We survey harbours, rivers and lakes for port authorities and water companies, and hiring a crewed launch for every small job eats the margin. I want our own uncrewed electric survey catamaran that maps depth and images the bottom. Five pilot customers are waiting, so the first boats have to be in their hands this season. After that I expect about 60 a year, with changes as people report back. Aim for €12,000 a boat to build, without the sonar and positioning gear, and don't sink money into big tools before the shape has settled.

Ready to sail it should stay under 1,450 mm long, 1,050 mm wide and 28 kg. For the van it has to pack down to 600 mm wide. One person sets it up on a quay without tools, and nothing they carry may weigh over 12 kg. Draught is 160 mm at most, including a customer's own sensor of up to 5 kg, which hangs underneath on two M6 screws 40 mm apart. It must survey for 9 hours at around 1 m/s, and sprint at 5 m/s to get clear of traffic. Everything electrical is IP68. A holed float mustn't lose us the boat, and it has to cope with weed, a 30 °C day in full sun and 25 °C water. A red stop button must kill the propellers but leave logging and radio alive.

The positioning antenna is a 152 mm survey type with a 5/8-11 thread, and the radio aerials have N plugs. Soundings should line up with the satellite position without a lot of correction. Our workshop and regular suppliers cover casting, machining, rubber, sheet metal, welding, composites, industrial printing, woodwork, plastics forming and moulding, and electronics.

# The design

**1. What the quay, the van and the water load**

My mass budget is floats 2 × 4.8 kg, batteries 2 × 2.2, drives 2 × 0.9, arms 2 × 1.1, pod 4.2, keel 1.6 and mast with aerials 1.0: about 25 kg. Four cases size the structure:
- Lifted by the pod, each side hangs from its root: 7.9 kg × 9.81 × 0.217 m, plus the arm, is 18 N·m.
- Afloat with a 5 kg sensor, each root carries half of 11.8 kg over the same lever, plus the arm: 13.7 N·m.
- A 100 N shove under a bow, 0.6 m ahead of the float's joint, gives 60 N·m in pitch.
- An aerial takes 20 N at its tip, 9.3 N·m at its seat, whose bonds are still to be calculated.

**2. Float spacing, and arms that fold downward**

The float centres are 790 mm apart, which makes the boat 930 mm wide. At the 1,050 mm limit the lever from root to float would grow from 217 to 277 mm, and both root moments by 28%. Stability doesn't need it: two waterplanes of about 0.145 m², each 0.395 m off centre, put the metacentre 1.8 m over the centre of buoyancy.

Floats that only unplug would leave the arms sticking out in the van, so the arms fold by 60 degrees beside the keel. Folding upward loses. Buoyancy would then try to open the joint, and a latch 40.5 mm from the hinge would hold 13.7 / 0.0405 = 340 N all day. Folding downward, the water presses metal shoulders shut and the latch works only when the boat is lifted, at 18 / 0.0405 = 440 N.

Each side turns on two 8 mm stainless pins, 120 mm apart, in polymer bushes. Milled aluminium forks in the arm meet two 12 mm aluminium spars that cross the pod, so the hinge load stays out of the plastic shells. The arms are hollow PA12 with 2.4 mm skins. At the waist, 18 N·m over roughly 200 × 2.4 × 35 mm³ is about 1 MPa. The bow shove governs: 13.7 + 100 × 0.217 = 35 N·m bends the arm at 2 MPa, and 60 N·m twists it at about 2 MPa more. The root's cut-outs and the forks' bonds have to be worked out.

**3. Floats that come off by hand**

Pod, keel, mast and arms weigh 9.0 kg together, and a float with battery and drive 7.9 kg. So the boat parts at the arms' feet. Thumb screws would hold, but they are slow and can be dropped in the water. Instead, two tapered stainless pins 220 mm apart enter a plate on the float, and a bronze slide springs into their necks. In pitch each pin sees 60 / 0.22 = 273 N. The slide opens by a 3.5 mm pull aft, so a blow on the bow only drives it home. A wet-mate plug between the pins connects power and data in the same move.

**4. Low floats meant to survive a hole**

Each float is deepest under its battery, so the boat floats level. Closed-cell foam fills most of the bow and midship bays. The battery and stern bays stay open, and each has a leak sensor. I estimate a draught of 126 mm, which leaves the hatch seats at z = 150 only 24 mm above water. Waves will wash over them, so the seals matter.

**5. Thrust that also steers**

A rudder does little at 1 m/s and catches weed. Two ducted propellers 790 mm apart steer by their difference in thrust, behind weed guards. They are 92 mm across, and their tips stay 25 mm under water.

At 5 m/s I estimate 95 N of drag. Each propeller then asks for 0.95 N·m at 5,400 rpm. A 450 rpm/V motor gives 0.021 N·m/A: 0.95 N·m at 45 A, and 0.7 N·m at its continuous 33 A. Its back-voltage at that speed is 12 V, under the pack's 14.4 V. It drives directly; a reducer would need oil and a shaft seal. The motor runs flooded, with an epoxy-coated stator and ceramic bearings. Forward thrust goes through the rotor plate into one bearing, reverse thrust through a collar into the other.

**6. Sonar plumb under the antenna**

A transducer under one float would rise and fall by 395 × sin 5° = 34 mm in 5 degrees of roll. I hang a slim keel under the pod instead, with the echosounder on the mast's own axis. Only a 38 mm thick fin pierces the surface. The sonar body ends 13 mm above the floats' keel line, so the floats touch ground first. Two M6 inserts, 40 mm apart, take the customer's sensor, and a blanked cable entry waits for its lead.

**7. Getting 34 W out of a sealed pod**

Cooling slots would break the seal, and the shell also takes the sun. So the tray stands on an aluminium bridge, which passes heat through the service hatch into a 12 × 80 mm bar in the flooded fin. If half the heat goes this way, the 134 mm down to the water cost 17 × 0.134 / (167 × 0.00096) = 14 K.

**8. Batteries, stop and cables**

Each float holds one 14.4 V, 30 Ah pack, 864 Wh in all, under a hatch with four hand screws. One contact of the stop button drops both drive contactors and the other cuts the controllers' enable line; the pod's supply is separate. Harnesses run inside the arms, with slack for the fold.

**9. Shells for 60 boats a year**

Carbon laminate would be lighter, but every shell costs hand work. Injection moulds this large would freeze the shape. The cost aim decides for ABS formed on one-sided tools, and for printed PA12 where shapes are sculpted and likely to change. Printed nylon is porous, so pieces that keep water out are painted.

**Making**
- Thermoformed and routed ABS: decks, hull bottoms, pod crown and belly. The sides lean, for release.
- Sintered PA12: arms, collars, skegs, caps, ducts, propellers, keel. Hollows need a way out for powder.
- Moulded: ABS battery wells and cases with 1 degree of draft; float foam.
- Cut from sheet, the metals by laser: aluminium spars, hatch, cooling and foot plates; stainless saddle plates and latch levers; bronze slides; ABS stringers and bulkheads. The tray is also bent.
- Turned: motor bases, rotor plates, shafts, pins. Milled: hinge forks. Sawn: heat bars and mast tube.
- Bought: motors, controllers, cells, connectors, electronics, transducers, antennas, bearings, screws, the strap for the van.

**Assembly**
1. Build the thrusters on the bench.
2. Bond skeg, foam, frames and caps into each hull bottom, then deck, coaming and collar.
3. Fit coupling and drive, plug their leads in through the open hatch, then fit the battery well.
4. Bond forks and spars in one jig with the hinge pins in, then close the pod round the spars.
5. Screw heat bars, keel and tray to the service hatch.
6. Couple each float to its arm, pin the arms to the pod, fit the service hatch, add aerials and mast.

For service, everything on the tray comes down with the service hatch. A propeller comes off after four tail-cone screws and two of its own, with the hull shut.

**Check against the brief**
- Length 1,291 mm, width 930 mm: met. Packed width about 540 mm: met.
- Mass about 25 kg, 1 kg over my own aim of 24, heaviest carried piece 9 kg: met on the budget without the customer's sensor, to be weighed with the dampers, catches, bracket and any stronger motors or added foam still to come, for which 3 kg are left. With a 5 kg sensor left on, the boat weighs 30 kg and its pod section 14 kg even before those parts, so both limits are missed. The sensor must be carried by itself and go on last, which leaves the pod section at 9 kg. Question to the buyer: may the boat pass 28 kg with it on? Saving at least 2 kg would take costlier shells.
- Draught: a dense 5 kg sensor adds 5 / 0.29 = 17 mm, giving 143 mm for the hulls on a level keel: met on the estimate, but the hatch seats then have about 7 mm of freeboard. The sensor hangs about 0.2 m ahead of the waterplanes' middle and tips the bow down by about 2 degrees. Its mounting face is then about 137 mm under water, so a sensor taller than about 23 mm misses the 160 mm. The mount must move from the sonar body to a bracket under the pod's tail, higher by the tallest sensor's height: near the waterplanes' middle the sensor hardly tips the bow, and behind the side-scan arrays it leaves their view free. It then ends 13 mm above the floats' keel line, and the draught stays near the hulls' 143 mm. That sensor's height is still to be asked for, and the bracket's exact place, stiffness and drag, its room between the folded floats and the heel from a sensor beside the keel, which lowers one hatch seat, have to be worked out.
- Sensor mount: the two M6 threads fit; strength, and the hold of hand screws, to be tested on the new bracket.
- 9 hours: 864 Wh is 96 W. The pod's electronics and the contactors' coils draw 2.9 A x 14.4 V = 42 W, which leaves 54 W for about 4 N of drag at 1 m/s. To be tested.
- 5 m/s: to be tested. I estimate 96 N of thrust against 95 N of drag, so there is no margin; 4.3 m/s should hold continuously. The back-voltage leaves 2.4 V for all losses at 45 A, and less as the pack empties. Before release the drive needs a stronger motor with a propeller to match, or the hulls less drag.
- IP68, weed and a holed float (about 2 degrees of heel estimated): to be tested. That heel sets the holed float 28 mm below the other, so its hatch seats can go under. Its reserve of buoyancy with a 5 kg sensor on must be calculated, and foam added in the battery bay if it falls short.
- Heat: I estimate 59 °C at the hottest module under way and 68 °C lying still. To be tested. The modules' permitted temperatures are still to be compared, and the batteries under their dark hatches and the speed controllers to be calculated.
- Set-up without tools: met, except for adding a customer's sensor, where it is missed, because the cable entry needs a spanner; by one person alone, to be tested. Plain screws would need a key too, so two M6 hand screws come in the box, 10 mm longer than the sensor's foot is thick. The sensor also needs a ready-fitted lead with a wet-mate plug; the lead's way to the new bracket and its match to the customer's plug have to be worked out. Stop button: met by its circuit.
- Antenna thread and N sockets: met. Soundings under the antenna: met when level; in 5 degrees of roll the antenna, 582 mm above the echosounder's face, swings 51 mm to the side, which the attitude sensor's data must correct.
- Cost: not costed. Formed ABS, printed nylon and direct drive serve it. Parts, hours and tools must be priced against €12,000, and delivery times set against five boats this season, which isn't shown either.

Not yet safe: the folded sides have a stop but no catch, so a strap must hold them in the van. It comes in the box: 25 mm webbing with a snap buckle, closed round both floats behind the lock slides' knobs and ahead of the hatches' hand screws. Ahead of a knob it could slip aft, pull the slide open and free the float; behind it, it can only push the slide shut. Its length is fixed, to be measured on the first folded boat, because the stops bear only 11 to 14 mm from the hinge pins and a strap pulled tight by hand could bend the spars' eyes. A side that is dropped, about 9 J, may bend the spars' eyes or crush a hand. Each fold needs a damper, sized for the side's 18 N·m, and a catch; both add weight. Their place at the root, beside latch, plug and harness, their stand against salt water and the catch's release have to be worked out.

Trade-off I accept: the floats shade the top 2 degrees of the side-scan's view.

The model that follows leaves out the loose strap and the sensor's hand screws, and doesn't have the sensor's bracket and lead, the dampers, the catches and the stronger drive or easier hulls yet. Release waits for them, for the calculations, pricing and tests above and a test with a dropped side, and for the buyer's answer on the 28 kg.

design.py (build123d, millimetres) builds the pieces and their assembly, and ends with product, the parts list, where each made piece names the folder of its shop programs. Its other words: bodies: what moves as one, the first standing still; joins: how the copies of a body hold; joints: a tree, each at 0 in the pose drawn; stops: copies that meet at the end of a range; springs: their two ends; cables: drawn only; order: each copy with the way it comes from, and how far; show: about six seconds of the product at work; yearly: how many are made in a year; spec: the ratings, loads, sizes and flows of such a product; drives: what moves each axis; tools: tool points with their payload; balances: it walks, flies, swims or balances. Part 1 of 4:

FILE: design.py
"""Hydrographic survey catamaran: two floats with ducted thrusters, two folding arms, an instrument pod and a sonar keel.

z rises from the keel line, +x is port and the bow points to -y."""

import functools
import math

from build123d import *


# ---- Skins ----
WALL, THINNING = 3, 0.18  # formed shells; they are drawn a little thinner where they lie level
BOND = 0.15  # glue line
JIG_BOND = 0.3  # glue line round what a jig holds in place while it cures
FIT = 0.5  # between shells that come apart
DRAFT = 0.045  # lean of a formed shell at its seam
SEAM = 0.18  # glue line between two shells
CREST = 0.35  # more room on the deck's crest, where the sheet stays thick over its raised tool
ARM_WALL, ARM_NEST, COLLAR_NEST = 2.4, (0, -20, -5), (2, 0, 28)  # arms and collars lie flat and slanted in the powder bed
POD_SEAM_Z, ROOT_X, ROOT_GAP = 290, 178, 0.5
POD_FULL = (2.15, 3)  # fullness of crown and belly; 2 is an ellipse
# x, nose, tail, crown, belly
POD_ROWS = [(0, -422, 120, 372, 260), (44, -413, 114, 370, 260), (89, -375, 95, 362, 260), (133, -306, 67, 345, 262),
            (ROOT_X - ROOT_GAP, -238, 44, 324, 266)]
FOOT_X, FOOT_Z, FOOT_TURN, FOOT_PITCH, FOOT_GAP = 385, 205, 79, 2, 0.4
# x, z, turn, pitch, leading edge, trailing edge, above, below, fullness below
FOOT_ROW = (FOOT_X, FOOT_Z, FOOT_TURN, FOOT_PITCH, -179, 159, 33, 33, 2.15)
ARM_ROWS = [(ROOT_X + ROOT_GAP, POD_SEAM_Z, 0, 0, -237, 44, 34, 24, 3), (220, 293, 2, 0, -209, 35, 22, 21, 2.5),
            (263, 291, 12, 0, -191, 37, 19, 19, 2.2), (306, 279, 30, 0, -181, 62, 19, 18, 2.15),
            (345, 253, 51, 1, -177, 104, 21, 20, 2.15), (370, 227, 65, 2, -177, 137, 26, 25, 2.15), FOOT_ROW]
COLLAR_ROWS = [FOOT_ROW, (389, 186, 85, 2, -212, 177, 38, 38, 2.15), (396, 165, 90, 2, -250, 186, 46, 45, 2.15),
               (398, 144, 90, 2, -290, 189, 54, 52, 2.15)]
FLOAT_X, HULL_SEAM_Z, BOW_Y, RUN_Y, STERN_Y = 395, 132, -548, 454, 565
HULL_FULL = (2.2, 2.9)
# The floats are deepest under the batteries, so that the boat floats level. From there the underbody narrows to a skeg, its flanks at 16 degrees, so that the water
# closes in on the thruster from both sides; above it the stern keeps its width as a wetted shelf, which holds the air off the propeller.
# y, half width, deck, bottom, half width of the underbody, depth of the flare between the two, fullness below
HULL_ROWS = [(BOW_Y, 29, 180, 88, 29, 24, 2.9), (-437, 46, 180, 70, 46, 34, 2.9), (-326, 60, 179, 53, 60, 43, 2.9), (-214, 67, 178, 37, 67, 52, 2.9),
             (-103, 70, 175, 21, 70, 60, 3), (8, 70, 172, 8, 70, 66, 3.3), (120, 70, 170, 1, 70, 70, 3.8), (231, 69, 168, 0, 69, 72, 4),
             (342, 67, 166, 0, 64, 72, 4), (RUN_Y, 63, 164, 0, 37, 60, 4), (STERN_Y, 57, 162, 0, 6, 31, 4)]
# share of the overhang, share of the flare's depth
HULL_FLARE = [(1, 0), (0.995, 0.1), (0.97, 0.21), (0.9, 0.32), (0.78, 0.41), (0.62, 0.48), (0.45, 0.53), (0.29, 0.58), (0.16, 0.64), (0.07, 0.73), (0.02, 0.85), (0, 1), (0, 1.3)]
# y, half width, top, bottom, widest line
BOW_ROWS = [(*HULL_ROWS[0][:4], HULL_SEAM_Z), (-576, 25, 177, 95, 134), (-601, 19, 170, 105, 136), (-617, 11, 157, 120, 138), (-622, 0, 139, 139, 139)]
BOW_LEAD_IN = (-520, 33, 181, 83, HULL_SEAM_Z)  # fairs the cap into the hull
STERN_ROWS = [(*HULL_ROWS[-1][:3], 116, HULL_SEAM_Z), (595, 55, 158, 117, 130), (625, 53, 150, 117, 128), (650, 49, 140, 117, 126),
              (664, 41, 131, 117, 124), (669, 28, 125, 119, 122)]
CAP_SPIGOT = 12
SKEG_HEEL, SKEG_EDGE, SKEG_ARCH, SKEG_ROOF = (525, 14), 539, 24, 110.5  # it guards the thruster
SUMP_Y, SUMP_HALF = 510, 18  # the skeg is hollow down to its keel as far as this station, where it still has this half width
STERN_FLOOR, STERN_ROOM = 120, 47  # of the stern bay behind that: its floor and half width
# z, leading edge, trailing edge, half thickness
FIN_ROWS = [(274, -398, -26, 72), (258, -388, -38, 57), (243, -372, -64, 38), (223, -348, -95, 24), (198, -321, -102, 19),
            (170, -296, -82, 19), (142, -264, -38, 19), (114, -238, -21, 19), (86, -219, -19, 19), (58, -208, -22, 19)]
SONAR_Z = 48  # the body runs 43 under the waterline, and its arrays look out past the floats' bottoms
# y, half width, half height
SONAR_ROWS = [(-266, 3, 3), (-256, 19, 16), (-228, 34, 28), (-180, 42, 33), (-115, 44, 34), (-45, 44, 34), (20, 39, 30), (72, 25, 20), (110, 3, 3)]

# ---- Fasteners: thread, head diameter, head height ----
CAP_HEADS = {3: (5.5, 3), 4: (7, 4), 5: (8.5, 5)}
BUTTON_HEADS = {3: (5.7, 1.65), 4: (7.6, 2.2)}
SUNK = 2.24  # ISO 10642 head over thread
CLEAR, TAP_DRILL = {3: 3.4, 4: 4.5, 5: 5.5}, {4: 3.3, 5: 4.2}
INSERTS = {3: 5, 4: 8, 5: 8, 6: 10, 8: 12}  # heat-set inserts: length; the hole is 1 over the thread
PENETRATOR_L = 6
KEEL_ENTRY, MOTOR_ENTRY = (10, 13, 6.2), (18, 20, 11.5)  # thread (M10 x 1, M18 x 1.5), across flats, bore
VENT_D, VENT_L, RELIEF_BORE, RELIEF_H = 12, 15, 8, 6  # M12 x 1.5
PILOT = 2.3  # for ST2.9 tapping screws
SPONGE, SPONGE_SEAT = 5, 3.3  # hatch gaskets of self-adhesive, closed-cell EPDM sponge, soft enough for few screws
SQUEEZE = (SPONGE - SPONGE_SEAT) / 2  # 34% in all, drawn half into each face
RUBBER, RUBBER_SEAT = 3, 2.4  # solid EPDM, under water
GROMMET_HOLE, GROMMET_BORE, GROMMET_PANEL, GROMMET_FLANGE = 16, 12, 2, 19

# ---- Arm fold ----
HINGE_Z, HINGE_YS, FOLD = 268.5, (-150, -30), 60
SPAR_T, SPAR_CROWN, SPAR_DEPTH, EYE_R, STOP_Z = 12, 360, 22, 7.5, 310
EYE_BACK_R, EYE_FILLET, FOLD_PAD, FOLD_ROOM = 10.5, 6, (11, 14), 38  # the pad's ends, along the fork's roof from the pin; the nose's room in the arm
FORK_W, FORK_SLOT, FORK_ROOF, FORK_REACH, FORK_FLOOR, FORK_SCREW_X, FORK_TAP, FORK_RELIEF = 28, 14.4, 11, 34, 11, 26, 11, 4.5
PIN_D, BUSH_D, BUSH_L, BUSH_FLANGE = 8, 10, 5.5, 15
PIN_GROOVE_YS, PIN_GROOVE_R = (-172, -8), 6.6
SHOULDER_X, SHOULDER_FOOT = 166, (156, 277)  # its foot: inner edge, top
SILL_XS, SILL_YS, SILL_Z, SILL_LIP = (150, 169.5), (-168, -12), 273, (1.5, 84)
LATCH_X, LATCH_Y, LATCH_Z, LATCH_T, LATCH_REACH, LATCH_LIFT = 166, -90, 309, 8, 28, 16
LATCH_HEEL, LATCH_FLOOR, LATCH_NOTCH_X, LATCH_BORE, DOWEL_D, DOWEL_L, LATCH_PLAY = 22, 302, 154, 6.1, 6, 20, 0.6
LATCH_SPRING = dict(wire=0.8, outer=7, active_coils=8, free_length=20, fitted_length=16)
LATCH_SPRING_X = LATCH_X - 15
PIVOT_L, PIVOT_END, PIVOT_BAY, KEEPER_X = 30, LATCH_Y + 10, (LATCH_Y - 42.5, LATCH_Y - 11), LATCH_X - 3.5
KEEPER_Y = PIVOT_END - PIVOT_L - 3.2
HARNESS_Y, HARNESS_Z, HARNESS_D, HARNESS_WAY = -60, 288, 7, 17  # its ways pass its plugs
ROOT_THREAD, ROOT_FLATS, ROOT_FLANGE, ROOT_WALL, ROOT_CUP, ROOT_SOCKET_BACK, ROOT_SEAL_D = 12, 15, 19, 4, 22, 12, 16  # M12 x 1
ROOT_PLUG_D, ROOT_PLUG_FLATS, ROOT_PLUG_ZS = 15, 13, (-8, -21, -34)  # front, end of the coupling ring, back: the ring stands 9.5 out of the shoulder
ROOT_BAY = (222, 277, 310)  # in the arm, for the plug and its cable as they fold: end, floor, roof
DRAINS = [(-4, -160), (-25.5, -40), (-6, 130)]  # in the foot, one for each bay of the arm

# ---- Float coupling, in the plane of the foot seam ----
PLATE_T, PLATE_W, PEG_YS, PEG_D, NECK_D, STUD_HOLE = 5, 46, (-120, 100), 14, 8, 8
PEG_HOLES = (PEG_D, 14.25)  # the fore pin locates; the aft hole takes up the error in their spacing
FOOT_SCREWS = [(0, -94), (0, -30), (0, 25), (0, 74)]
SADDLE_SCREWS = [(x, y) for x in (-15, 15) for y in (-90, 70)]
PLUG_D, PLUG_FLANGE, PLUG_FLAT = 16, 22, 7
SOCKET_CORD, SOCKET_SEAL_SEAT = 1.5, (20, 1.15)  # O-ring under the socket's flange, squeezed 23%
SLIDE_T, SLIDE_TRAVEL, SLIDE_EYE, SLIDE_END, SLIDE_FLOOR, POST_YS = 4, 3.5, 15.6, 186, -9.6, (0, 6)
SLIDE_SPRING = dict(wire=0.8, outer=5, active_coils=16, free_length=30, fitted_length=24)

# ---- Inside the floats ----
# Four bays: bow and midships are filled with foam, the battery bay opens by its hatch, the stern bay by its drive.
BULKHEAD_T, BULKHEAD_YS = 2, {"fore": -300, "mid": 170, "aft": 495}
CHANNEL_W, CHANNEL_Z, DECK_HOLE = 22, 147, 28  # the harness runs over the foam, above the waterline
GLAND_D, GLAND_FLATS, GLAND_H, GLAND_L, GLAND_NUT, GLAND_Z = 25, 30, 18, 11, 4, 128  # M25 x 1.5, in the aft bulkhead
STERN_VENT = (34, 136)  # x, z in the aft bulkhead: the stern bay breathes through the battery bay
BULKHEAD_HOLES = {"fore": [], "mid": [(0, CHANNEL_Z, CHANNEL_W - 2)], "aft": [(0, GLAND_Z, GLAND_D + 0.3), (*STERN_VENT, VENT_D + 0.3)]}  # x, z, diameter
SUPPLY_D, PHASE_D, CONTROL_D = 5.2, 4.2, 4.5  # single cores of 6 and 4 mm2; the controller's signal lead
GLAND_WAYS = [(-4, -2.5, SUPPLY_D), (4, -2.5, SUPPLY_D), (0, 4.5, CONTROL_D)]
STRINGER_T, STRINGER_W, STRINGER_Z, STRINGER_YS = 12, 7, HULL_SEAM_Z - 2, (BOW_Y + CAP_SPIGOT + JIG_BOND, SUMP_Y - JIG_BOND)
STRIP_T = 6
FOAM_TOP, FOAM_RIDGE = STRINGER_Z - STRINGER_T / 2 - FIT, 48
WELL_Y, WELL_FLOOR, WELL_SEAT, WELL_RIM, WELL_MOUTH, LID_PROUD, LID_SKIN = 322, 50, 150, 146, (104, 236), 2.5, 3.5
LID_SCREWS, EAR_W, EAR_T = [(x, y) for x in (-53.5, 53.5) for y in (-78, 78)], 14, 5
WELL_SCREW_YS, WELL_LUG, WELL_DRAINS = (-102, 102), (28, 215), [(x, y) for x in (-24, 24) for y in (-80, 80)]
HANDLE, HANDLE_GAP = (14, 100, 27), (86, 21)
CONTACTOR, CONTACTOR_Y, CONTACTOR_SCREWS = (34, 40, 26), 26, [(-11, -14), (11, 14)]
BILGE_SENSORS = {"mid": 13, "aft": 26}  # height on the bulkhead's aft face
BATTERY, BATTERY_WALL, BATTERY_DRAFT, BATTERY_PLUG_Y, BATTERY_PLUG = (74, 184, 82), 2.5, 1, -70, (24, 12)
COAMING_T, BATTERY_R, WELL_R = 6, 6, 9
WELL = (BATTERY[0] + 2 * BATTERY_WALL + 2, BATTERY[1] + 2 * BATTERY_WALL + 2, WELL_RIM - WELL_FLOOR + BATTERY_WALL)
CELL_D, CELL_L, CELL_PITCH = 21.2, 70, 21.6
PAD_YS, PAD, PAD_Z = (-80, 80), (56, 10, 3), WELL_FLOOR + BATTERY[2] + 3
VENT_Y, VENT_Z, VENT_BOSS = WELL_Y + 62, 168.5, 5
LID_T, RELIEF_Y, VENT_NUT = 4, -63, (18, 6)  # the battery's lid, its vent's place on it, and the vents' nuts

# ---- Thruster, along its shaft from the front of the stator base ----
THRUSTER_Y, THRUSTER_Z = 595, 55
HUB_D, PROP_D, PROP_PITCH, DUCT_D, DUCT_FRONT, DUCT_BACK = 54, 92, 85, 108, -16, 50
SHAFT_D, BEARING_D, BEARING_W, BEARING_ZS = 6, 13, 5, (-2, 30)
STATOR_D, STATOR_BORE, STACK_ZS, CAN_D, CAN_BORE, ROTOR_ZS = 40, 17, (11, 31), 48, 45, (36, 39, 42)
STRUT_L, STRUT_R, NOSE_SCREW_R, PROP_SCREW_R, FLUSH_R, LEAD_R, GUARD_R, COLLAR_SCREW_Z = 14, 49, 18, 14, 15, 17.5, 51, -6.5
GUARD_NOSE, TAIL_TIP, TAIL_SCREW_R, TAIL_LUG = 12, 74, 52, (8, 4)
# The three phase cores leave the stator's potting at LEAD_Z and turn up into the strut in one bend, the inner ones at three diameters
LEAD_WAY, LEAD_Z, LEAD_BEND, LEAD_HOLE = 9.5, 7, 14, (18.5, 12)  # the hole in the base: radius of its place, diameter
PHASE_ANGLES, PHASE_BUNDLE, PHASE_SEALS = (150, 270, 30), 2.45, 3  # the cores lie on these radii in the strut, and in the gland's insert
COOLER, COOLER_Y, COOLER_Z = (72, 94, 6), 614, 116
COOLER_SCREWS = [(x, y) for x in (-30, 30) for y in (-32, 26)]
DUCT_RAIL_X = 30
DUCT_SCREWS = [(x, y) for x in (-DUCT_RAIL_X, DUCT_RAIL_X) for y in (-11, 15)]  # outside the gasket
ESC, ESC_Y, ESC_SCREWS, ESC_FOOT, ESC_SOCKET_X = (34, 40, 15), 9, [(-12, 9), (12, 9)], 3, 13
PHASE_PLUG, PHASE_PLUG_Y, SIGNAL_PLUG, SIGNAL_PLUG_Y = (18, 7, 3), -8, (6, 14, 6), -12  # on its top: the phase plug between the two signal plugs
ESC_TAP, ESC_DRILL = 3.8, 4.4  # blind, so that no hole passes the gasket by; the drill's depth is that of its full diameter
STERN_MOUTH, STERN_MOUTH_Y, MOTOR_ENTRY_H = (38, 71), -3.5, 18
PHASE_Y = THRUSTER_Y - STRUT_L / 2

# ---- Pod ----
HATCH, HATCH_Y, HATCH_Z, HATCH_MOUTH, FRAME_TOP = (184, 260, 4), -155, 259.5, (138, 228), 275
HATCH_SCREWS = [(x, y) for x in (-84, 84) for y in (-108, -36, 36, 108)]
KEEL_SCREWS = [(x, y) for x in (-20, 20) for y in (-92, 32)]
FLARE_NOSE_Y, FLARE_NOSE_Z, FLARE_T = -387, 266, 3
FLARE_STANDOFF, FLARE_FLATS, FLARE_TAP, FLARE_DRILL = (8, 11, 16), 13, 7, 9.5  # M8 x 1, length under the head, length in all
BONDED_T = 1  # bonded sealing washers
FLARE_SCREWS = [(side * 34, 40) for side in (1, -1)]
KEEL_LEADS = [(18, -28), (18, -8), (18, 12), (-18, -8)]  # the last is blanked, for an added sensor
TRAY, TRAY_LIP, STANDOFF, CLINCH_HOLE = (134, 222, 2), 9, 20, 4.2
TRAY_Z = HATCH_Z + HATCH[2] + STANDOFF
TRAY_SCREWS = [(x, y) for x in (-56, 56) for y in (-102, 102)]
TRAY_HOLE_XS, TRAY_HOLE_Y = (0, 37, -37), 30
# The modules' heat goes from the tray through a bridge into the hatch, and down a spine in the flooded fin to the water
BRIDGE_W, BRIDGE_YS, BRIDGE_FEET, BRIDGE_TOPS, BRIDGE_WELL = 18, (-108, 12), [(0, -98), (0, -60), (0, -10)], [(0, -44), (0, 4)], 11
SPINE, SPINE_Y, SPINE_FOOT, SPINE_SCREWS = (12, 80), -10, 98, [(0, -28), (0, 20)]
BAR_TAP, BAR_DRILL = 10, 13  # blind holes in both
FLUSH_SLOT, FLUSH_Z, FLUSH_PITCH = (4, 28), 108, 20  # four slots under the waterline let the stream wash the spine's foot
BOARD, BOARD_Y, BOARD_RISE = (96, 64, 1.6), 72, 6
BOARD_SCREWS = [(x, y) for x in (-43.5, 43.5) for y in (-27.5, 27.5)]
BOARD_PLUGS = {"port": (41, 0), "starboard": (-41, 0), "stop": (-29, 26), "switch": (0, 26), "radio 1": (27, 26), "radio 2": (-14.5, 26), "payload": (14.5, 26),
               "computer": (-29, -26), "autopilot": (-12, -26), "sonar": (4, -26), "receiver": (17, -26), "camera": (30, -26)}
# size, place on the tray, sockets on top
MODULES = {"Computer": ((96, 58, 18), (0, -78), [(-34, 20), (-17, 20), (0, 20), (17, 20), (34, 20), (0, -20), (17, -20)]),
           "Autopilot": ((48, 60, 16), (-32, -11), [(-8, 22), (6, 22), (14, 0), (-8, -22)]),
           "Satellite receiver": ((48, 60, 12), (32, -11), [(-8, 22), (12, 8), (-14, 0)])}
SOUNDER, SOUNDER_Y, SOUNDER_SCREWS = (80, 56, 12), 78, [(28, 0), (-28, 0)]  # hangs under the tray
RADIO, RADIO_X, RADIO_Y, RADIO_SCREWS, RADIO_SOCKETS = (50, 32, 14), 37, -57, [(-15, -12), (15, -12)], (-13, 0, 13)  # under the tray
PANEL_W, PANEL_BACK, PANEL_LOW, PANEL_T, LENS_Y, LENS_Z = 70, -338, 300, 1.6, -417, 322
CAMERA_D, CAMERA_TUBE, CAMERA_SCREW_Z, CAMERA_MOUTH = 19, 26, 36, (-418.5, -366, 35)
RING_SEAT_Y, SLEEVE_L, RING_CUP, CAMERA_NOTCH = LENS_Y + 6, 32, (33, 12, 3), 8  # the cup: diameter, length ahead of the ring's seat and behind it
MAST_Y, MAST_Z, MAST_TOP, MAST_D, MAST_WALL, STUD_COLLAR = -57, 378, 596, 20, 1.5, 4
HEEL_COLLAR, HEEL_NECK, MAST_SCREW_ZS, MAST_TAP = 11, 14, (405, 572), 7
STEP_D, STEP_BORE, STEP_W, STEP_ZS = 28, 20.4, 50, (340, 356)  # on the rear spar
AERIAL_X, AERIAL_Y, AERIAL_Z, ROD_TOP, ROD_SLEEVE, WHIP_TOP = 143, 5, 338, 805, 90, 691
DISH_D, DISH_RIM, DISH_TOP, DISH_PLUG = 152, 38, 63, (14, -25)
# x, y, diameter, top, spigot diameter, spigot's end
SEATS = {"mast": (0, MAST_Y, 36, MAST_Z, 20, STEP_ZS[0]), "coax": (0, -90, 18, 372, 14, 363), "spare": (61, 0, 18, 359, 14, 347),
         "aerial": (AERIAL_X, AERIAL_Y, 37, AERIAL_Z, 28, 322)}
N_SHANK, TNC_SHANK = (16, 7), (10, 4.3)  # bulkhead sockets: thread, and its flat from the axis
N_FLANGE, N_NUT, N_SEAL, N_GROOVE = (26, 1.5), (22, 4), (18, 2), (23.4, 1.5)  # the O-ring under the flange is squeezed 25%
DOUBLER_X, DOUBLER_Y, DOUBLER_Z, AERIAL_NUT_Z = 118, 24, 310, 316  # under each aerial
CONSOLE, CONSOLE_Y, CONSOLE_Z, CONSOLE_MOUTH, STOP_X = (128, 36), 84, 342, (120, 28), -46  # behind the crown
BARREL, PANEL_HOLE, PANEL = 16, 16.2, 2
STOP_COLLAR, STOP_COLLAR_H, STOP_HEAD, STOP_HEAD_H, STOP_RISE, STOP_BARREL_L, STOP_DEEP, STOP_TAB = 20, 5, 30, 14, 27, 9.5, 28, 6
POWER_HEAD, POWER_BUTTON, POWER_THREAD_L, POWER_DEEP, POWER_TAB = 18, 12, 15, 26, 7

# ---- Keel ----
TENON, TENON_Y, TENON_Z, TENON_SCREW_YS = (20, 106), -148, SONAR_Z + 12, (-190, -106)
PAYLOAD_YS, PAYLOAD_Z = (-168, -128), SONAR_Z - 35  # two M6 inserts, 40 apart, for an added sensor
PUCK_D, PUCK_H, PUCK_Z = 40, 26, SONAR_Z - 34  # lies plumb under the satellite antenna
ARRAY, ARRAY_Y, ARRAY_R, ARRAY_DIP = (18, 160, 12), -95, 40.5, 25

# ---- Turned profiles: (radius, height) ----
HINGE_PIN = [(0, 2.5), (5, 2.5), (5.5, 2), (5.5, 0), (3.985, 0), (3.985, -28.2), (3, -28.2), (3, -29), (3.985, -29), (3.985, -30.5), (3.5, -31), (0, -31)]
PEG = [(0, 17), (3.2, 17), (4, 16.2), (4, 0), (6.97, 0), (6.97, -4.6), (NECK_D / 2, -4.6), (NECK_D / 2, -9.4), (6.37, -9.4), (6.97, -10), (6.97, -11), (3.5, -19), (0, -19)]
SEAT_R = (BEARING_D - 0.01) / 2  # N7
STATOR_BASE = [(7, -2), (11.5, -2), (11.95, -1.5), (11.95, 0), (HUB_D / 2, 0), (HUB_D / 2, 6), (10.5, 6), (10.5, 11), (8.48, 11), (8.48, 34.6), (8.1, 35),
               (6.8, 35), (SEAT_R, 34.7), (SEAT_R, 30), (5.5, 30), (5.5, 3), (SEAT_R, 3), (SEAT_R, -1.5)]
ROTOR_PLATE = [(3, 35.1), (4, 35.1), (4, 36), (22, 36), (22.47, 36.5), (22.47, 39), (CAN_D / 2, 39), (CAN_D / 2, 41.5), (23.5, 42), (3, 42)]
SHAFT = [(0, -11.5), (2.5, -11.5), (3, -11), (3, -8.5), (2.5, -8.5), (2.5, -4.5), (3, -4.5), (3, 35.1), (3.01, 35.4), (3.01, 42), (4.5, 42), (4.5, 43.5), (0, 43.5)]
SHAFT_COLLAR = [(3.01, -10), (6.5, -10), (7, -9.5), (7, -3), (4, -3), (4, -2), (3.01, -2)]
MAST_HEEL = [(0, 35), (8, 35), (8.4, 34.5), (8.4, HEEL_COLLAR), (MAST_D / 2, HEEL_COLLAR), (MAST_D / 2, 9), (HEEL_NECK / 2, 9), (HEEL_NECK / 2, 2), (MAST_D / 2, 2),
             (MAST_D / 2, 0), (3.1, 0), (3.1, -2.5), (4, -2.5), (4, -10.2), (3.2, -11), (0, -11)]
MAST_STUD = [(0, 20), (6.5, 20), (7.94, 18.5), (7.94, 4), (6.4, 4), (6.4, 0), (MAST_D / 2, 0), (MAST_D / 2, -4), (8.4, -4), (8.4, -31.5), (8, -32), (0, -32)]  # 5/8-11 UNC
FLARE_SHANK = [(3.3, 0), (4, 0.7), (4, 9), (3.3, 9), (3.3, FLARE_STANDOFF[1])]
CAMERA_HOUSING = [(9.1, 0), (13.5, 0), (14.5, 1), (14.5, 6), (12.95, 6), (12.95, 39.5), (12.5, 40), (9.55, 40), (9.55, 7), (7.5, 7), (7.5, 4), (9.1, 4)]

SIDES = (1, -1)  # port, starboard
UP, DOWN, AFT, AHEAD = (0, 0, 1), (0, 0, -1), (0, 1, 0), (0, -1, 0)
CUT, KEEP = Mode.SUBTRACT, Mode.INTERSECT
STANDING = (Align.CENTER, Align.CENTER, Align.MIN)
HANGING = (Align.CENTER, Align.CENTER, Align.MAX)


# ======== Lofts ========
def between(rows, steps=2):
    """More rows, on smooth curves through the given ones."""
    rows = [[2 * a - b for a, b in zip(rows[0], rows[1])], *rows, [2 * a - b for a, b in zip(rows[-1], rows[-2])]]
    return [[b + t * (c - a + t * (2 * a - 5 * b + 4 * c - d + t * (3 * (b - c) + d - a))) / 2 for a, b, c, d in zip(*rows[k:k + 4])]
            for k in range(len(rows) - 3) for t in (i / steps for i in range(steps))] + [list(rows[-2])]


def spaced(low, high, steps):
    return [low + k * (high - low) / steps for k in range(steps + 1)]


def oval(start, end, above, below, full, lean=0.0, count=20):
    """Points (along, across) round a section, from its end over the top; both halves lean in by the draft."""
    points = []
    for k in range(2 * count):
        c, s = math.cos(k * math.pi / count), math.sin(k * math.pi / count)
        high, power = (above, full[0]) if k < count else (below, full[1])
        r = (abs(c) ** power + abs(s) ** power) ** (-1 / power)
        points.append(((start + end) / 2 + ((end - start) / 2 - lean * high * r * abs(s)) * r * c, high * r * s))
    return points


def inset(rings, depth, thinning=0.0):
    """The sections of the surface that lies depth inside a skin, each in its own plane; less where it lies level."""
    moved, n = [], len(rings[0])
    rings = [[p * 3 - q * 3 + r for p, q, r in zip(*rings[:3])], *rings, [p * 3 - q * 3 + r for p, q, r in zip(*rings[:-4:-1])]]
    for before, ring, after in zip(rings, rings[1:], rings[2:]):
        middle = (ring[0] + ring[n // 2]) / 2
        plane = (ring[0] - middle).cross(ring[n // 4] - middle)
        moved.append([])
        for j, point in enumerate(ring):
            along = after[j] - before[j]
            normal = (Vector(UP) if j % (n // 2) == 0 else ring[(j + 1) % n] - ring[j - 1]).cross(along).normalized()
            step = normal * math.copysign(depth - thinning * normal.Z ** 16, depth * (normal - plane * normal.dot(plane) / plane.dot(plane)).dot(point - middle))
            moved[-1].append(point - step + along * (step.dot(plane) / along.dot(plane)))
    return moved


def arch(ring, side, fair=False):
    """The upper (1) or lower (-1) half of a section; a fair one meets the other with only a mould line."""
    n = len(ring) // 2
    ring = ring if side > 0 else ring[n:] + ring[:n]
    ways = [(ring[1] - ring[0]) * 0.52 + (ring[0] - ring[-1]) * 0.48, (ring[n] - ring[n - 1]) * 0.52 + (ring[n + 1] - ring[n]) * 0.48] if fair else None
    return Edge.make_spline(ring[:n + 1], ways, parameters=list(range(n + 1)), scale=False)


def skin(rings, fair=False):
    """A section that has no width is a tip."""
    return Solid.make_loft([Wire([arch(ring, 1, fair), arch(ring, -1, fair)]) if (ring[0] - ring[1]).length else Vertex(ring[0]) for ring in rings])


def half_shell(rings, side):
    pairs = [(arch(a, side), arch(b, side)) for a, b in zip(rings, inset(rings, WALL, THINNING))]
    return Solid.make_loft([Wire([a, Edge.make_line(a @ 1, b @ 1), b, Edge.make_line(b @ 0, a @ 0)]) for a, b in pairs])


def pod_half(side):
    shell = half_shell(pod_rings(), side)
    return shell if side > 0 else shell & block((-200, 200), (-500, 200), (200, POD_SEAM_Z - SEAM))


def hull_half(side):
    end, top = (STERN_Y, 200) if side > 0 else (RUN_Y, HULL_SEAM_Z - SEAM)
    return half_shell(hull_rings(), side) & block((-80, 80), (BOW_Y + BOND, end - BOND), (-5, top))


@functools.cache
def pod_rings():
    rows = between([(-row[0], *row[1:]) for row in POD_ROWS[:0:-1]] + POD_ROWS, 3)
    return [[Vector(x, u, POD_SEAM_Z + v) for u, v in oval(nose, tail, crown - POD_SEAM_Z, POD_SEAM_Z - belly, POD_FULL, DRAFT)]
            for x, nose, tail, crown, belly in rows]


def cap_ring(y, half, top, bottom, seam):
    return [Vector(u, y, seam + v) for u, v in oval(-half, half, top - seam, seam - bottom, HULL_FULL, DRAFT)]


def hull_ring(y, half, top, bottom, under, flare, full):
    """Below the seam a flare leads from the float's width in to the underbody's."""
    deep = HULL_SEAM_Z - bottom

    def fullness(depth):
        return (1 - (depth / deep) ** full) ** (1 / full)

    flank = [((under - DRAFT * flare * down) * fullness(flare * down) + (half - under) * out, flare * down) for out, down in HULL_FLARE]
    for angle in spaced(math.atan2(flank[-1][1] / deep, fullness(flank[-1][1])), math.pi / 2, 8)[1:]:
        c, s = abs(math.cos(angle)), math.sin(angle)
        r = (c ** full + s ** full) ** (-1 / full)
        flank.append(((under - DRAFT * deep * r * s) * r * c, deep * r * s))
    count = 2 * len(flank) - 2
    deck = oval(-half, half, top - HULL_SEAM_Z, deep, HULL_FULL, DRAFT, count)[:count]
    return [Vector(u, y, HULL_SEAM_Z + v) for u, v in deck + [(-x, -d) for x, d in flank] + [(x, -d) for x, d in flank[-2:0:-1]]]


@functools.cache
def hull_rings(least=SUMP_HALF):
    """least: the underbody's least half width; the inside stays wide enough for its walls."""
    return [hull_ring(y, half, top, bottom, max(under, least), flare, full) for y, half, top, bottom, under, flare, full in between(HULL_ROWS)]


@functools.cache
def pod_body(depth):
    return skin(inset(pod_rings(), depth))


@functools.cache
def hull_body(depth, crest=0.0):
    return skin(inset(hull_rings(), depth, crest))


def cap_body(rows, wall=0):
    return skin([cap_ring(y, half - wall, top - wall, bottom + wall, seam) for y, half, top, bottom, seam in between(rows)])


def wing_body(rows, wall=0):
    """An arm or a collar; with a wall, the room in it."""
    rings = []
    for x, z, turn, pitch, lead, trail, above, below, full in between(rows, 3):
        plane = Plane(Pos(x, 0, z) * Rot(0, turn - 90, 0) * Rot(-pitch, 0, 0))
        rings.append([plane.from_local_coords((v, u, 0)) for u, v in oval(lead + 3 * wall, trail - 3 * wall, above - wall, below - wall, (POD_FULL[0], full), count=16)])
    return skin(rings, fair=True)


def fin_body(rows, wall=0):
    return skin([[Vector(v, u, z) for u, v in oval(lead + 4 * wall, trail - 4 * wall, half - wall, half - wall, (2, 2), count=12)]
                 for z, lead, trail, half in between(rows)], fair=True)


def sonar_body(wall=0):
    rows = SONAR_ROWS[1:-1] if wall > 0 else SONAR_ROWS
    return skin([[Vector(u, y, SONAR_Z + v) for u, v in oval(wall - wide, wide - wall, high - wall, high - wall, (2.3, 2.3), count=8)]
                 for y, wide, high in between(rows)], fair=True)


# ======== Plain features and frames ========
def block(xs, ys, zs):
    return Solid.make_box(xs[1] - xs[0], ys[1] - ys[0], zs[1] - zs[0], Plane((xs[0], ys[0], zs[0])))


def rod(d, start, way, length):
    return Solid.make_cylinder(d / 2, length, Plane(origin=start, z_dir=way))


def pad(size, radius, zs, y=0):
    """An upright prism with round corners."""
    with BuildPart(mode=Mode.PRIVATE) as prism:
        with BuildSketch(Plane((0, y, zs[0]))):
            RectangleRounded(size[0], size[1], radius)
        extrude(amount=zs[1] - zs[0])
    return prism.part


def grown(size, by):
    return size[0] + 2 * by, size[1] + 2 * by


def turned(profile):
    with BuildPart(mode=Mode.PRIVATE) as piece:
        with BuildSketch(Plane.XZ):
            Polygon(*profile, align=None)
        revolve(axis=Axis.Z)
    return piece.part


def insert_hole(thread, mouth, way):
    return rod(thread + 1, mouth, way, INSERTS[thread] + 1.5)


def facing(point, way):
    return Location(Plane(origin=point, z_dir=way))


def float_frame(side):
    return Pos(side * FLOAT_X, 0, 0)


def foot_frame(side):
    return Pos(side * FOOT_X, 0, FOOT_Z) * Rot(0, side * (FOOT_TURN - 90), 0) * Rot(-FOOT_PITCH, 0, 0)


def root_frame(side, x, y, z):
    """+x points outboard."""
    return Pos(side * x, y, z) * Rot(0, 0, 90 - 90 * side)


def socket_frame(side):
    """z looks into the pod."""
    return Location(Plane((side * SHOULDER_X, HARNESS_Y, HARNESS_Z), x_dir=AFT, z_dir=(-side, 0, 0)))


def thruster_frame(side):
    """z runs aft along the shaft, y is up."""
    return Location(Plane((side * FLOAT_X, THRUSTER_Y, THRUSTER_Z), x_dir=(-1, 0, 0), z_dir=AFT))


def array_frame(side):
    """z looks out and down from the face of a side-scan array."""
    return Pos(0, ARRAY_Y, SONAR_Z) * Rot(0, side * (90 + ARRAY_DIP), 0) * Pos(0, 0, ARRAY_R)


def mirrored(piece):
    with BuildPart() as other:
        add(mirror(piece, Plane.YZ, mode=Mode.PRIVATE))
    return other.part


def nest(angles, side=1):
    return Rot(angles[0], side * angles[1], side * angles[2])


def nested(piece, angles):
    with BuildPart() as slanted:
        add(piece.transform_shape(Matrix(nest(angles).wrapped.Transformation())))
    return slanted.part


def gasket(size, width, radius, thick):
    with BuildPart() as seal:
        with BuildSketch():
            RectangleRounded(*grown(size, width), radius + width)
            RectangleRounded(*size, radius, mode=CUT)
        extrude(amount=thick)
    return seal.part


def gasket_seat(size, width, radius, zs, y=0):
    return pad(grown(size, width + 0.8), radius + width + 0.8, zs, y) - pad(grown(size, -0.8), radius - 0.8, zs, y)


LID_GASKET = ((WELL[0] + 5, WELL_LUG[1] + 5), 5, 9)
STERN_GASKET = (grown(STERN_MOUTH, 2.4), 3, 5)
HATCH_GASKET = (grown(HATCH_MOUTH, 2.5), 5, 8)


# ======== Floats ========
def hatch_outline(by=0.0):
    """The coaming's plug, with an ear for each hand screw."""
    with BuildSketch(mode=Mode.PRIVATE) as outline:
        RectangleRounded(*grown(WELL_MOUTH, by), 14 + by)
        for x, y in LID_SCREWS[2:]:
            with Locations((0, y)):
                SlotOverall(2 * (x + FIT + by) + EAR_W, EAR_W + 2 * (2 + by))
    return Pos(0, WELL_Y) * outline.sketch


def deck_openings():
    with BuildSketch(mode=Mode.PRIVATE) as openings:
        add(hatch_outline(BOND))
        with Locations((0, HARNESS_Y)):
            Circle(DECK_HOLE / 2)
    return openings.sketch


def make_deck():
    openings = Pos(0, 0, HULL_SEAM_Z + 4) * deck_openings()
    with BuildPart() as deck:
        add(hull_half(1))
        extrude(openings, amount=60, mode=CUT)
    return deck.part


def make_hull_bottom():
    with BuildPart() as bottom:
        add(hull_half(-1))
    return bottom.part


def seam_point(body, start, way, thick):
    """How far out a strip that backs a seam may reach, seen from a point inside."""
    rays = [Axis(Vector(start) + (0, 0, side * thick / 2), way) for side in SIDES]
    reach = min(max((hit - ray.position).dot(ray.direction) for hit, _ in body.find_intersection_points(ray)) for ray in rays)
    return Vector(start[:2]) + Vector(way) * reach


def seam_strip(edge, inward, thick):
    with BuildPart() as strip:
        with BuildSketch():
            with BuildLine():
                outer = Spline(*edge)
                inner = Spline(*[point + inward for point in edge])
                Line(outer @ 0, inner @ 0)
                Line(outer @ 1, inner @ 1)
            make_face()
        extrude(amount=thick / 2, both=True)
    return strip.part


def stringer_point(y):
    return seam_point(hull_body(WALL + BOND), (0, y, STRINGER_Z), (1, 0, 0), STRINGER_T)


def make_stringer():
    """Backs the seam between deck and bottom from the bow cap to the skeg's lip"""
    return seam_strip([stringer_point(y) for y in spaced(*STRINGER_YS, 30)], (-STRINGER_W, 0), STRINGER_T)


def bulkhead(name):
    """Flat in x and y."""
    y = BULKHEAD_YS[name]
    outline = Plane.XZ.offset(-y).to_local_coords(section(hull_body(WALL + BOND), Plane.XZ.offset(-y), mode=Mode.PRIVATE).face())
    notch_x = stringer_point(y).X - STRINGER_W - 0.1
    with BuildPart() as wall:
        with BuildSketch():
            add(outline)
            with Locations(*[(side * (notch_x + 10), STRINGER_Z) for side in SIDES]):
                Rectangle(20, STRINGER_T + 0.2, mode=CUT)
            for x, z, d in BULKHEAD_HOLES[name]:
                with Locations((x, z)):
                    Circle(d / 2, mode=CUT)
        extrude(amount=math.copysign(BULKHEAD_T, y), dir=UP)
    return wall.part


def make_fore_bulkhead():
    return bulkhead("fore")


def make_mid_bulkhead():
    return bulkhead("mid")


def make_aft_bulkhead():
    return bulkhead("aft")


def make_bow_foam():
    """Keeps most of the water out of a holed bow"""
    front, back = STRINGER_YS[0] + 10, BULKHEAD_YS["fore"] - 1
    with BuildPart() as foam:
        with BuildSketch(Plane.YZ):
            Polygon((front, FOAM_TOP), (front + 5, 0), (back - 5, 0), (back, FOAM_TOP), align=None)
        extrude(amount=80, both=True)
        add(hull_body(WALL + BOND), mode=KEEP)
    return foam.part


def make_mid_foam():
    """Fills the midship bay, which then cannot flood. The ramp and channel in its ridge lead the harness from the saddle to the hatch."""
    front, back, floor, ramp = BULKHEAD_YS["fore"] + BULKHEAD_T + 1, BULKHEAD_YS["mid"] - BULKHEAD_T - 1, CHANNEL_Z - CHANNEL_W / 2, 45
    with BuildPart() as foam:
        with BuildSketch(Plane.YZ):
            Polygon((front, FOAM_TOP), (front + 4, 0), (back - 4, 0), (back, FOAM_TOP), align=None)
        extrude(amount=80, both=True)
        with BuildSketch(Plane((0, (front + back) / 2, FOAM_TOP))):
            RectangleRounded(2 * FOAM_RIDGE, back - front - 1, 6)
        extrude(amount=60, taper=2)
        add(hull_body(WALL + BOND), mode=KEEP)
        with BuildSketch(Plane.YZ), Locations((HARNESS_Y - DECK_HOLE / 2, floor)):
            RectangleRounded(400, 3 * ramp, ramp, align=Align.MIN)
        extrude(amount=CHANNEL_W / 2, both=True, mode=CUT)
    return foam.part


def make_bow_cap():
    y, half, top, bottom, seam = BOW_ROWS[0]
    room = [(y + CAP_SPIGOT + 2, half, top, bottom, seam), (-560, *BOW_ROWS[0][1:]), (-582, 25, 177, 95, 134), (-604, 18, 168, 106, 136)]
    with BuildPart() as cap:
        add(cap_body([BOW_LEAD_IN, *BOW_ROWS]) & block((-80, 80), (-700, y), (0, 200)))
        add(hull_body(WALL + BOND) & block((-80, 80), (y - 5, y + CAP_SPIGOT), (0, 200)))
        add(cap_body(room, 6), mode=CUT)
    return cap.part


def make_skeg():
    """The float's run under the seam, too fine to be formed. Its spigot lies in the hull bottom, the aft bulkhead stands in it,
    and behind the stringers its two lips back the deck's seam."""
    wide, tall, neck, (heel, rise) = (-80, 80), (-10, 200), RUN_Y + CAP_SPIGOT / 2, SKEG_HEEL
    lips = [block(sorted((side * STERN_ROOM, side * 80)), (SUMP_Y, STERN_Y - CAP_SPIGOT - JIG_BOND), (STERN_FLOOR - 5, HULL_SEAM_Z + 6)) for side in SIDES]
    solid = [block(wide, (0, neck), (-20, FOAM_TOP)), block(wide, (SUMP_Y, 600), (-20, STERN_FLOOR - BOND)), *lips]
    rooms = [skin(inset(hull_rings()[-5:-1], 2 * WALL)) & block(wide, (RUN_Y - 2 * CAP_SPIGOT, neck + 1), tall),
             (hull_body(WALL) & block(wide, (RUN_Y - CAP_SPIGOT, STERN_Y + 5), tall)).cut(*solid)]
    with BuildPart() as skeg:
        add(skin(hull_rings(0)) & block(wide, (RUN_Y + BOND, STERN_Y - BOND), (-5, HULL_SEAM_Z - SEAM)))
        add(hull_body(WALL + BOND) & block(wide, (RUN_Y - CAP_SPIGOT, neck - 1), (-5, FOAM_TOP - 1)))
        for room in rooms:
            add(room, mode=CUT)
        for lip in lips:
            add(hull_body(WALL + BOND) & lip & block(wide, (0, 600), (STRINGER_Z, 200)))
        with BuildSketch(Plane.YZ) as aperture:
            Polygon((heel - 5, -5), (600, -5), (600, SKEG_ROOF), (SKEG_EDGE, SKEG_ROOF), (SKEG_EDGE, rise), align=None)
            fillet(aperture.vertices().sort_by_distance((SKEG_EDGE, SKEG_ROOF))[0], SKEG_ARCH)
        extrude(amount=80, both=True, mode=CUT)
    return skeg.part


def make_stern_cap():
    """Carries the drive; the four screws of the cooling plate go down its wells."""
    y, half, top, bottom, seam = STERN_ROWS[0]
    room = [(y - CAP_SPIGOT - 2, 54, 159, 119, seam), (575, 54, 159, 119, seam), (595, 54, 158, 118, 130), (625, 52, 150, 118, 128), (652, 45, 139, 118, 126)]
    wells = [(x, COOLER_Y + y, COOLER_Z) for x, y in COOLER_SCREWS]
    mouth_y = COOLER_Y + STERN_MOUTH_Y
    hollow = cap_body(room, 3.5) & block((-STERN_ROOM, STERN_ROOM), (500, 700), (COOLER_Z + 8, 200))
    hollow = hollow.cut(*[rod(12, well, UP, 60) for well in wells])
    sole = pad(COOLER, 8, (COOLER_Z, COOLER_Z + 8), COOLER_Y)
    mouth = pad(STERN_MOUTH, 4, (COOLER_Z, COOLER_Z + 10), mouth_y)
    seat = gasket_seat(*STERN_GASKET, (COOLER_Z, COOLER_Z + RUBBER_SEAT), mouth_y)
    with BuildPart() as cap:
        add(cap_body(STERN_ROWS))
        add(hull_body(WALL + BOND) & block((-80, 80), (y - CAP_SPIGOT, y + 5), (STERN_FLOOR, 200)))
        add(sole)
        add(block((-60, 60), (y + 1, 700), (100, COOLER_Z)), mode=CUT)
        add([hollow, mouth, seat], mode=CUT)
        for well in wells:
            add([rod(CLEAR[4], well, UP, 7), rod(8, Vector(well) + (0, 0, 7), UP, 60)], mode=CUT)
    return cap.part

def make_hatch_coaming():
    """Bonded into the deck by its rim; carries the gasket, the inserts and the battery well. Its recess drains past the aft ears."""
    plug = extrude(Pos(0, 0, WELL_SEAT - COAMING_T) * hatch_outline(), amount=50)
    flange = extrude(Pos(0, 0, HULL_SEAM_Z + 8) * hatch_outline(5), amount=60)
    rim = (flange & hull_body(-LID_PROUD)) - (hull_body(-BOND, CREST) - plug)
    ledge = WELL_RIM - BATTERY_WALL
    ears = [(x, WELL_Y + y, WELL_SEAT) for x, y in LID_SCREWS]
    lugs = [(0, WELL_Y + y, ledge) for y in WELL_SCREW_YS]
    bosses = [rod(EAR_W - 2, ear, DOWN, 11.5) for ear in ears] + [pad((WELL_LUG[0] + 8, WELL_LUG[1] + 8), 8, (ledge - 11.5, WELL_SEAT - 1), WELL_Y)]
    rooms = [pad(grown(WELL_MOUTH, -2), 12, (WELL_SEAT, 200), WELL_Y), pad(grown(WELL, FIT), WELL_R + FIT, (WELL_FLOOR, WELL_SEAT + 1), WELL_Y),
             pad(grown(WELL_LUG, FIT), 5, (ledge, WELL_SEAT + 1), WELL_Y), gasket_seat(*LID_GASKET, (WELL_SEAT - SPONGE_SEAT, WELL_SEAT + 1), WELL_Y)]
    for x, y, z in ears[2:]:
        rooms += [block((-x, x), around(y, EAR_W), (z, 200)), *[rod(EAR_W, (side * x, y, z), UP, 30) for side in SIDES]]
    rooms.append(block((-80, 80), around(ears[-1][1], 8), (WELL_SEAT, 200)))
    with BuildPart() as coaming:
        add([rim, *bosses])
        for room in rooms:
            add(room, mode=CUT)
        add([insert_hole(4, screw, DOWN) for screw in ears + lugs], mode=CUT)
    return coaming.part


def tapered(size, radius, wall=0):
    """The outside of a moulded tub that stands on z = 0; with a wall, its inside."""
    with BuildPart(mode=Mode.PRIVATE) as tub:
        with BuildSketch(Plane.XY.offset(size[2])):
            RectangleRounded(*grown(size, -wall), radius - wall)
        extrude(amount=wall - size[2], taper=BATTERY_DRAFT)
        fillet(tub.faces().sort_by(Axis.Z)[0].edges(), BATTERY_WALL + 1 - wall)
    return tub.part


def make_battery_well():
    """A tub that drains and breathes into its bay. It hangs by two screws, and lifts out with socket and contactor to open the bay."""
    with BuildPart() as well:
        add([tapered(WELL, WELL_R), pad(WELL_LUG, 5, (WELL[2] - BATTERY_WALL, WELL[2]))])
        add(tapered(WELL, WELL_R, BATTERY_WALL), mode=CUT)
        add(pad(grown(BATTERY_PLUG, 3.1), 3, (0, BATTERY_WALL), BATTERY_PLUG_Y), mode=CUT)
        with Locations(*[(0, y, WELL[2]) for y in WELL_SCREW_YS]):
            Hole(CLEAR[4] / 2, BATTERY_WALL)
        with Locations(*[(x, y, BATTERY_WALL) for x, y in WELL_DRAINS]):
            Hole(4, BATTERY_WALL)
        with Locations(*[(x, CONTACTOR_Y + y, BATTERY_WALL) for x, y in CONTACTOR_SCREWS]):
            CounterSinkHole(CLEAR[3] / 2, SUNK * 1.5, BATTERY_WALL, 90)
    return well.part


def make_deck_hatch():
    """An arched shell. Two ribs run from ear to ear and hold the battery down; the hand screws stand free at its sides."""
    blank = pad(grown(WELL_MOUTH, -2.5), 11.5, (WELL_SEAT, 200), WELL_Y)
    boss = rod(22, (0, VENT_Y, VENT_Z), DOWN, VENT_BOSS)
    ribs = [block((-60, 60), around(WELL_Y + y, PAD[1]), (WELL_SEAT, 200)) for y in PAD_YS]
    hollow = (pad(grown(LID_GASKET[0], -3), 8, (WELL_SEAT, 200), WELL_Y) & hull_body(LID_SKIN - LID_PROUD)).cut(*ribs)
    screws = [(x, WELL_Y + y, WELL_SEAT + EAR_T) for x, y in LID_SCREWS]
    with BuildPart() as hatch:
        add(blank)
        add(hull_body(-LID_PROUD), mode=KEEP)
        add(hollow, mode=CUT)
        add([boss, *[pad(PAD, 4, (PAD_Z + PAD[2], WELL_SEAT), WELL_Y + y) for y in PAD_YS]])
        add(rod(VENT_D + 0.3, (0, VENT_Y, VENT_Z), DOWN, VENT_BOSS), mode=CUT)
        with BuildSketch(Plane.XY.offset(WELL_SEAT)):
            for x, y in LID_SCREWS:
                with Locations((x - math.copysign(2, x), WELL_Y + y)):
                    SlotCenterToCenter(4, EAR_W - 2 * FIT)
        extrude(amount=EAR_T)
        add([rod(22, screw, UP, 20) for screw in screws], mode=CUT)
        with Locations(*screws):
            Hole(CLEAR[4] / 2, EAR_T)
    return hatch.part


def make_deck_gasket():
    return gasket(*LID_GASKET, SPONGE)


def make_stern_gasket():
    return gasket(*STERN_GASKET, RUBBER)


def make_battery_pad():
    with BuildPart() as cushion:
        with BuildSketch():
            RectangleRounded(PAD[0], PAD[1], 4)
        extrude(amount=PAD[2])
    return cushion.part


def make_battery_case():
    with BuildPart() as case:
        add(tapered(BATTERY, BATTERY_R))
        add(tapered(BATTERY, BATTERY_R, BATTERY_WALL), mode=CUT)
        add(pad(grown(BATTERY_PLUG, BOND), 2 + BOND, (0, BATTERY_WALL), BATTERY_PLUG_Y), mode=CUT)  # the plug is bonded in all round
    return case.part


def make_battery_lid():
    """Its boss carries the pack's relief vent, and holds the vent's nut."""
    with BuildPart() as lid:
        with BuildSketch():
            RectangleRounded(BATTERY[0], BATTERY[1], BATTERY_R)
        extrude(amount=LID_T)
        with BuildSketch():
            RectangleRounded(*grown(BATTERY, -BATTERY_WALL - BOND), 3.4)
            RectangleRounded(*grown(BATTERY, -BATTERY_WALL - 2.5), 2, mode=CUT)
        extrude(amount=-4)
        with BuildSketch(Plane.YZ) as handle:  # takes four fingers
            with Locations((0, LID_T)):
                Trapezoid(HANDLE[1], HANDLE[2], 80, align=(Align.CENTER, Align.MIN))
                Trapezoid(*HANDLE_GAP, 80, align=(Align.CENTER, Align.MIN), mode=CUT)
            fillet([corner for corner in handle.vertices() if corner.Y > 5], 5)
        extrude(amount=HANDLE[0] / 2, both=True)
        with Locations((0, RELIEF_Y)):
            add(hexagon(VENT_NUT[0] + 4.6, VENT_L, VENT_D))
            add(hexagon(VENT_NUT[0] + 0.6, VENT_L - VENT_BOSS, VENT_D), mode=CUT)
            Hole(VENT_D / 2 + 0.15)
    return lid.part


def make_cell_block():
    """24 cells between two holders, with the management board on top and the plug beneath"""
    with BuildPart() as pack:
        with Locations((0, 0, 1.5)), GridLocations(CELL_PITCH, CELL_PITCH, 3, 8):
            Cylinder(CELL_D / 2, CELL_L, align=STANDING)
        with Locations((0, 0, 0), (0, 0, CELL_L - 2)):
            add(pad((3 * CELL_PITCH, 8 * CELL_PITCH), 8, (0, 5)))
        with Locations((0, 0, CELL_L + 3)):
            Box(54, 130, 4, align=STANDING)
        add(pad(BATTERY_PLUG, 2, (-BATTERY_WALL - 9, 0), BATTERY_PLUG_Y))
        chamfer(pack.faces().sort_by(Axis.Z)[0].edges(), 1.5)
    return pack.part


def make_battery_socket():
    with BuildPart() as socket:
        with BuildSketch():
            RectangleRounded(*grown(BATTERY_PLUG, 3), 3)
        extrude(amount=-18)
        with Locations((0, 0, -BATTERY_WALL)):
            Box(*grown(BATTERY_PLUG, 6), 2, align=HANGING)
        Box(*grown(BATTERY_PLUG, 0.1), 9.5, align=HANGING, mode=CUT)
        with Locations((0, -BATTERY_PLUG[1] / 2 - 5, -11)):  # takes the harness's plug
            Box(14, 4, 10)
    return socket.part


def make_contactor():
    """Hangs by its base, z = 0; a sealed plug at each end carries the drive's current."""
    with BuildPart() as contactor:
        add(pad(CONTACTOR, 4, (-CONTACTOR[2], 0)))
        with Locations((0, 0, -8.5)):
            Box(14, CONTACTOR[1] + 16, 11)
        with Locations(*CONTACTOR_SCREWS):
            Hole(1.5, 7)
    return contactor.part


def make_bulkhead_gland():
    """Its halves close round the finished leads, whose plugs pass the bulkhead's hole."""
    with BuildPart() as gland:
        add(turned([(0, -GLAND_L), (GLAND_D / 2, -GLAND_L), (GLAND_D / 2, 0), (14, 0), (14, GLAND_H - 2), (12, GLAND_H), (0, GLAND_H)]))
        add(hexagon(GLAND_FLATS, 6, GLAND_D))
        for x, y, d in GLAND_WAYS:
            with Locations((x, y)):
                Hole(d / 2 + 0.05)
    return gland.part


# ======== Float coupling ========
def plate_outline(play=0.0):
    with BuildSketch(mode=Mode.PRIVATE) as outline:
        with Locations(*[(0, y) for y in PEG_YS]):
            Circle(15 + play)
        with Locations((0, PEG_YS[0] + 38), (0, PEG_YS[1] - 42)):
            Circle(PLATE_W / 2 + play)
        make_hull()
    return outline.sketch


def plug_hole(play, d=PLUG_D, flat=PLUG_FLAT):
    """Its flat keeps a plug or socket from turning."""
    with BuildSketch(mode=Mode.PRIVATE) as outline:
        Circle(d / 2 + play)
        with Locations((0, flat + play + 2)):
            Rectangle(d, 4, mode=CUT)
    return outline.sketch


def coupling_plate(screws, peg_holes):
    """The face z = 0 bears on the other plate."""
    outline = plate_outline() - Pos(0, HARNESS_Y) * plug_hole(0.25)
    with BuildPart() as plate:
        extrude(outline, amount=-PLATE_T)
        for y, d in zip(PEG_YS, peg_holes):
            with Locations((0, y)):
                Hole(d / 2)
        with Locations(*screws):
            CounterSinkHole(CLEAR[4] / 2, SUNK * 2, counter_sink_angle=90)
    return plate.part


def make_foot_plate():
    return coupling_plate(FOOT_SCREWS, (STUD_HOLE, STUD_HOLE))


def make_saddle_plate():
    return coupling_plate(SADDLE_SCREWS, PEG_HOLES)


def make_locating_pin():
    return turned(PEG)


def slide_outline(play=0.0, travel=0.0):
    """The lock slide as it lies locked; with play and travel, its channel."""
    with BuildSketch(mode=Mode.PRIVATE) as outline:
        for shift in {0, travel}:
            with Locations(*[(0, y - SLIDE_TRAVEL + shift) for y in PEG_YS]):
                Circle(12 + play)
            with Locations((0, HARNESS_Y - SLIDE_TRAVEL / 2 + shift)):
                SlotOverall(37 + 2 * play, 34 + 2 * play, rotation=90)
        with Locations((0, sum(PEG_YS) / 2)):
            Rectangle(16 + 2 * play, PEG_YS[1] - PEG_YS[0])
        with Locations((0, (PEG_YS[1] + SLIDE_END) / 2)):
            Rectangle(8 + 2 * play, SLIDE_END - PEG_YS[1])
    return outline.sketch


def make_lock_slide():
    """Its two eyes stand in the necks of the locating pins until its tail is pulled aft; a blow on the bow only drives it home."""
    outline = slide_outline()
    window = POST_YS[1] + SLIDE_SPRING["fitted_length"] - POST_YS[0]
    with BuildPart() as slide:
        with BuildSketch():
            add(outline)
            with Locations(*[(0, y - SLIDE_TRAVEL) for y in PEG_YS]):
                Circle(SLIDE_EYE / 2, mode=CUT)
            with Locations((0, HARNESS_Y - SLIDE_TRAVEL / 2)):
                SlotOverall(PLUG_FLANGE + 1 + SLIDE_TRAVEL, PLUG_FLANGE + 1, rotation=90, mode=CUT)
            with Locations((0, POST_YS[1] - window / 2)):
                Rectangle(6, window, mode=CUT)
        extrude(amount=SLIDE_T)
    return slide.part


def make_release_button():
    """A knob on the slide's tail, to be pulled: a knock on it frees nothing."""
    with BuildPart() as button:
        with BuildSketch(Plane.XY.offset(SLIDE_T / 2 + 0.1)) as profile:
            Polygon((0, -8), (6, -8), (6, 1), (9, 3), (9, 6), (0, 6), align=None)
            fillet(profile.vertices().group_by(Axis.X)[-1], 1)
        revolve(axis=Axis((0, 0, SLIDE_T / 2 + 0.1), AFT))
        Box(8.2, 20, SLIDE_T + 0.2, align=(Align.CENTER, Align.MAX, Align.MIN), mode=CUT)
    return button.part


def coil(spring):
    r = spring["outer"] / 2
    return turned([(r - spring["wire"], 0), (r, 0), (r, spring["fitted_length"]), (r - spring["wire"], spring["fitted_length"])])


def make_slide_spring():
    return coil(SLIDE_SPRING)


def flatted(profile, zs, d=PLUG_D, flat=PLUG_FLAT):
    with BuildPart() as connector:
        add(turned(profile))
        add(block(around(0, d), (flat, d), zs), mode=CUT)
    return connector.part


def make_foot_plug():
    return flatted([(0, -9), (4.5, -9), (5, -8.5), (5, 0.4), (PLUG_D / 2, 0.4), (PLUG_D / 2, PLATE_T), (PLUG_FLANGE / 2, PLATE_T), (PLUG_FLANGE / 2, 9), (6, 9), (6, 13), (0, 13)], (0, PLATE_T))


def make_saddle_socket():
    return flatted([(0, -9.5), (5.15, -9.5), (5.15, 0), (PLUG_D / 2, 0), (PLUG_D / 2, -PLATE_T), (PLUG_FLANGE / 2, -PLATE_T), (PLUG_FLANGE / 2, SLIDE_FLOOR),
                    (PLUG_D / 2, SLIDE_FLOOR), (PLUG_D / 2, -22), (0, -22)], (-PLATE_T, 0))


def o_ring(bore, cord):
    with BuildPart() as ring:
        Torus((bore + cord) / 2, cord / 2)
    return ring.part


def make_socket_seal():
    return o_ring(PLUG_D, SOCKET_CORD)
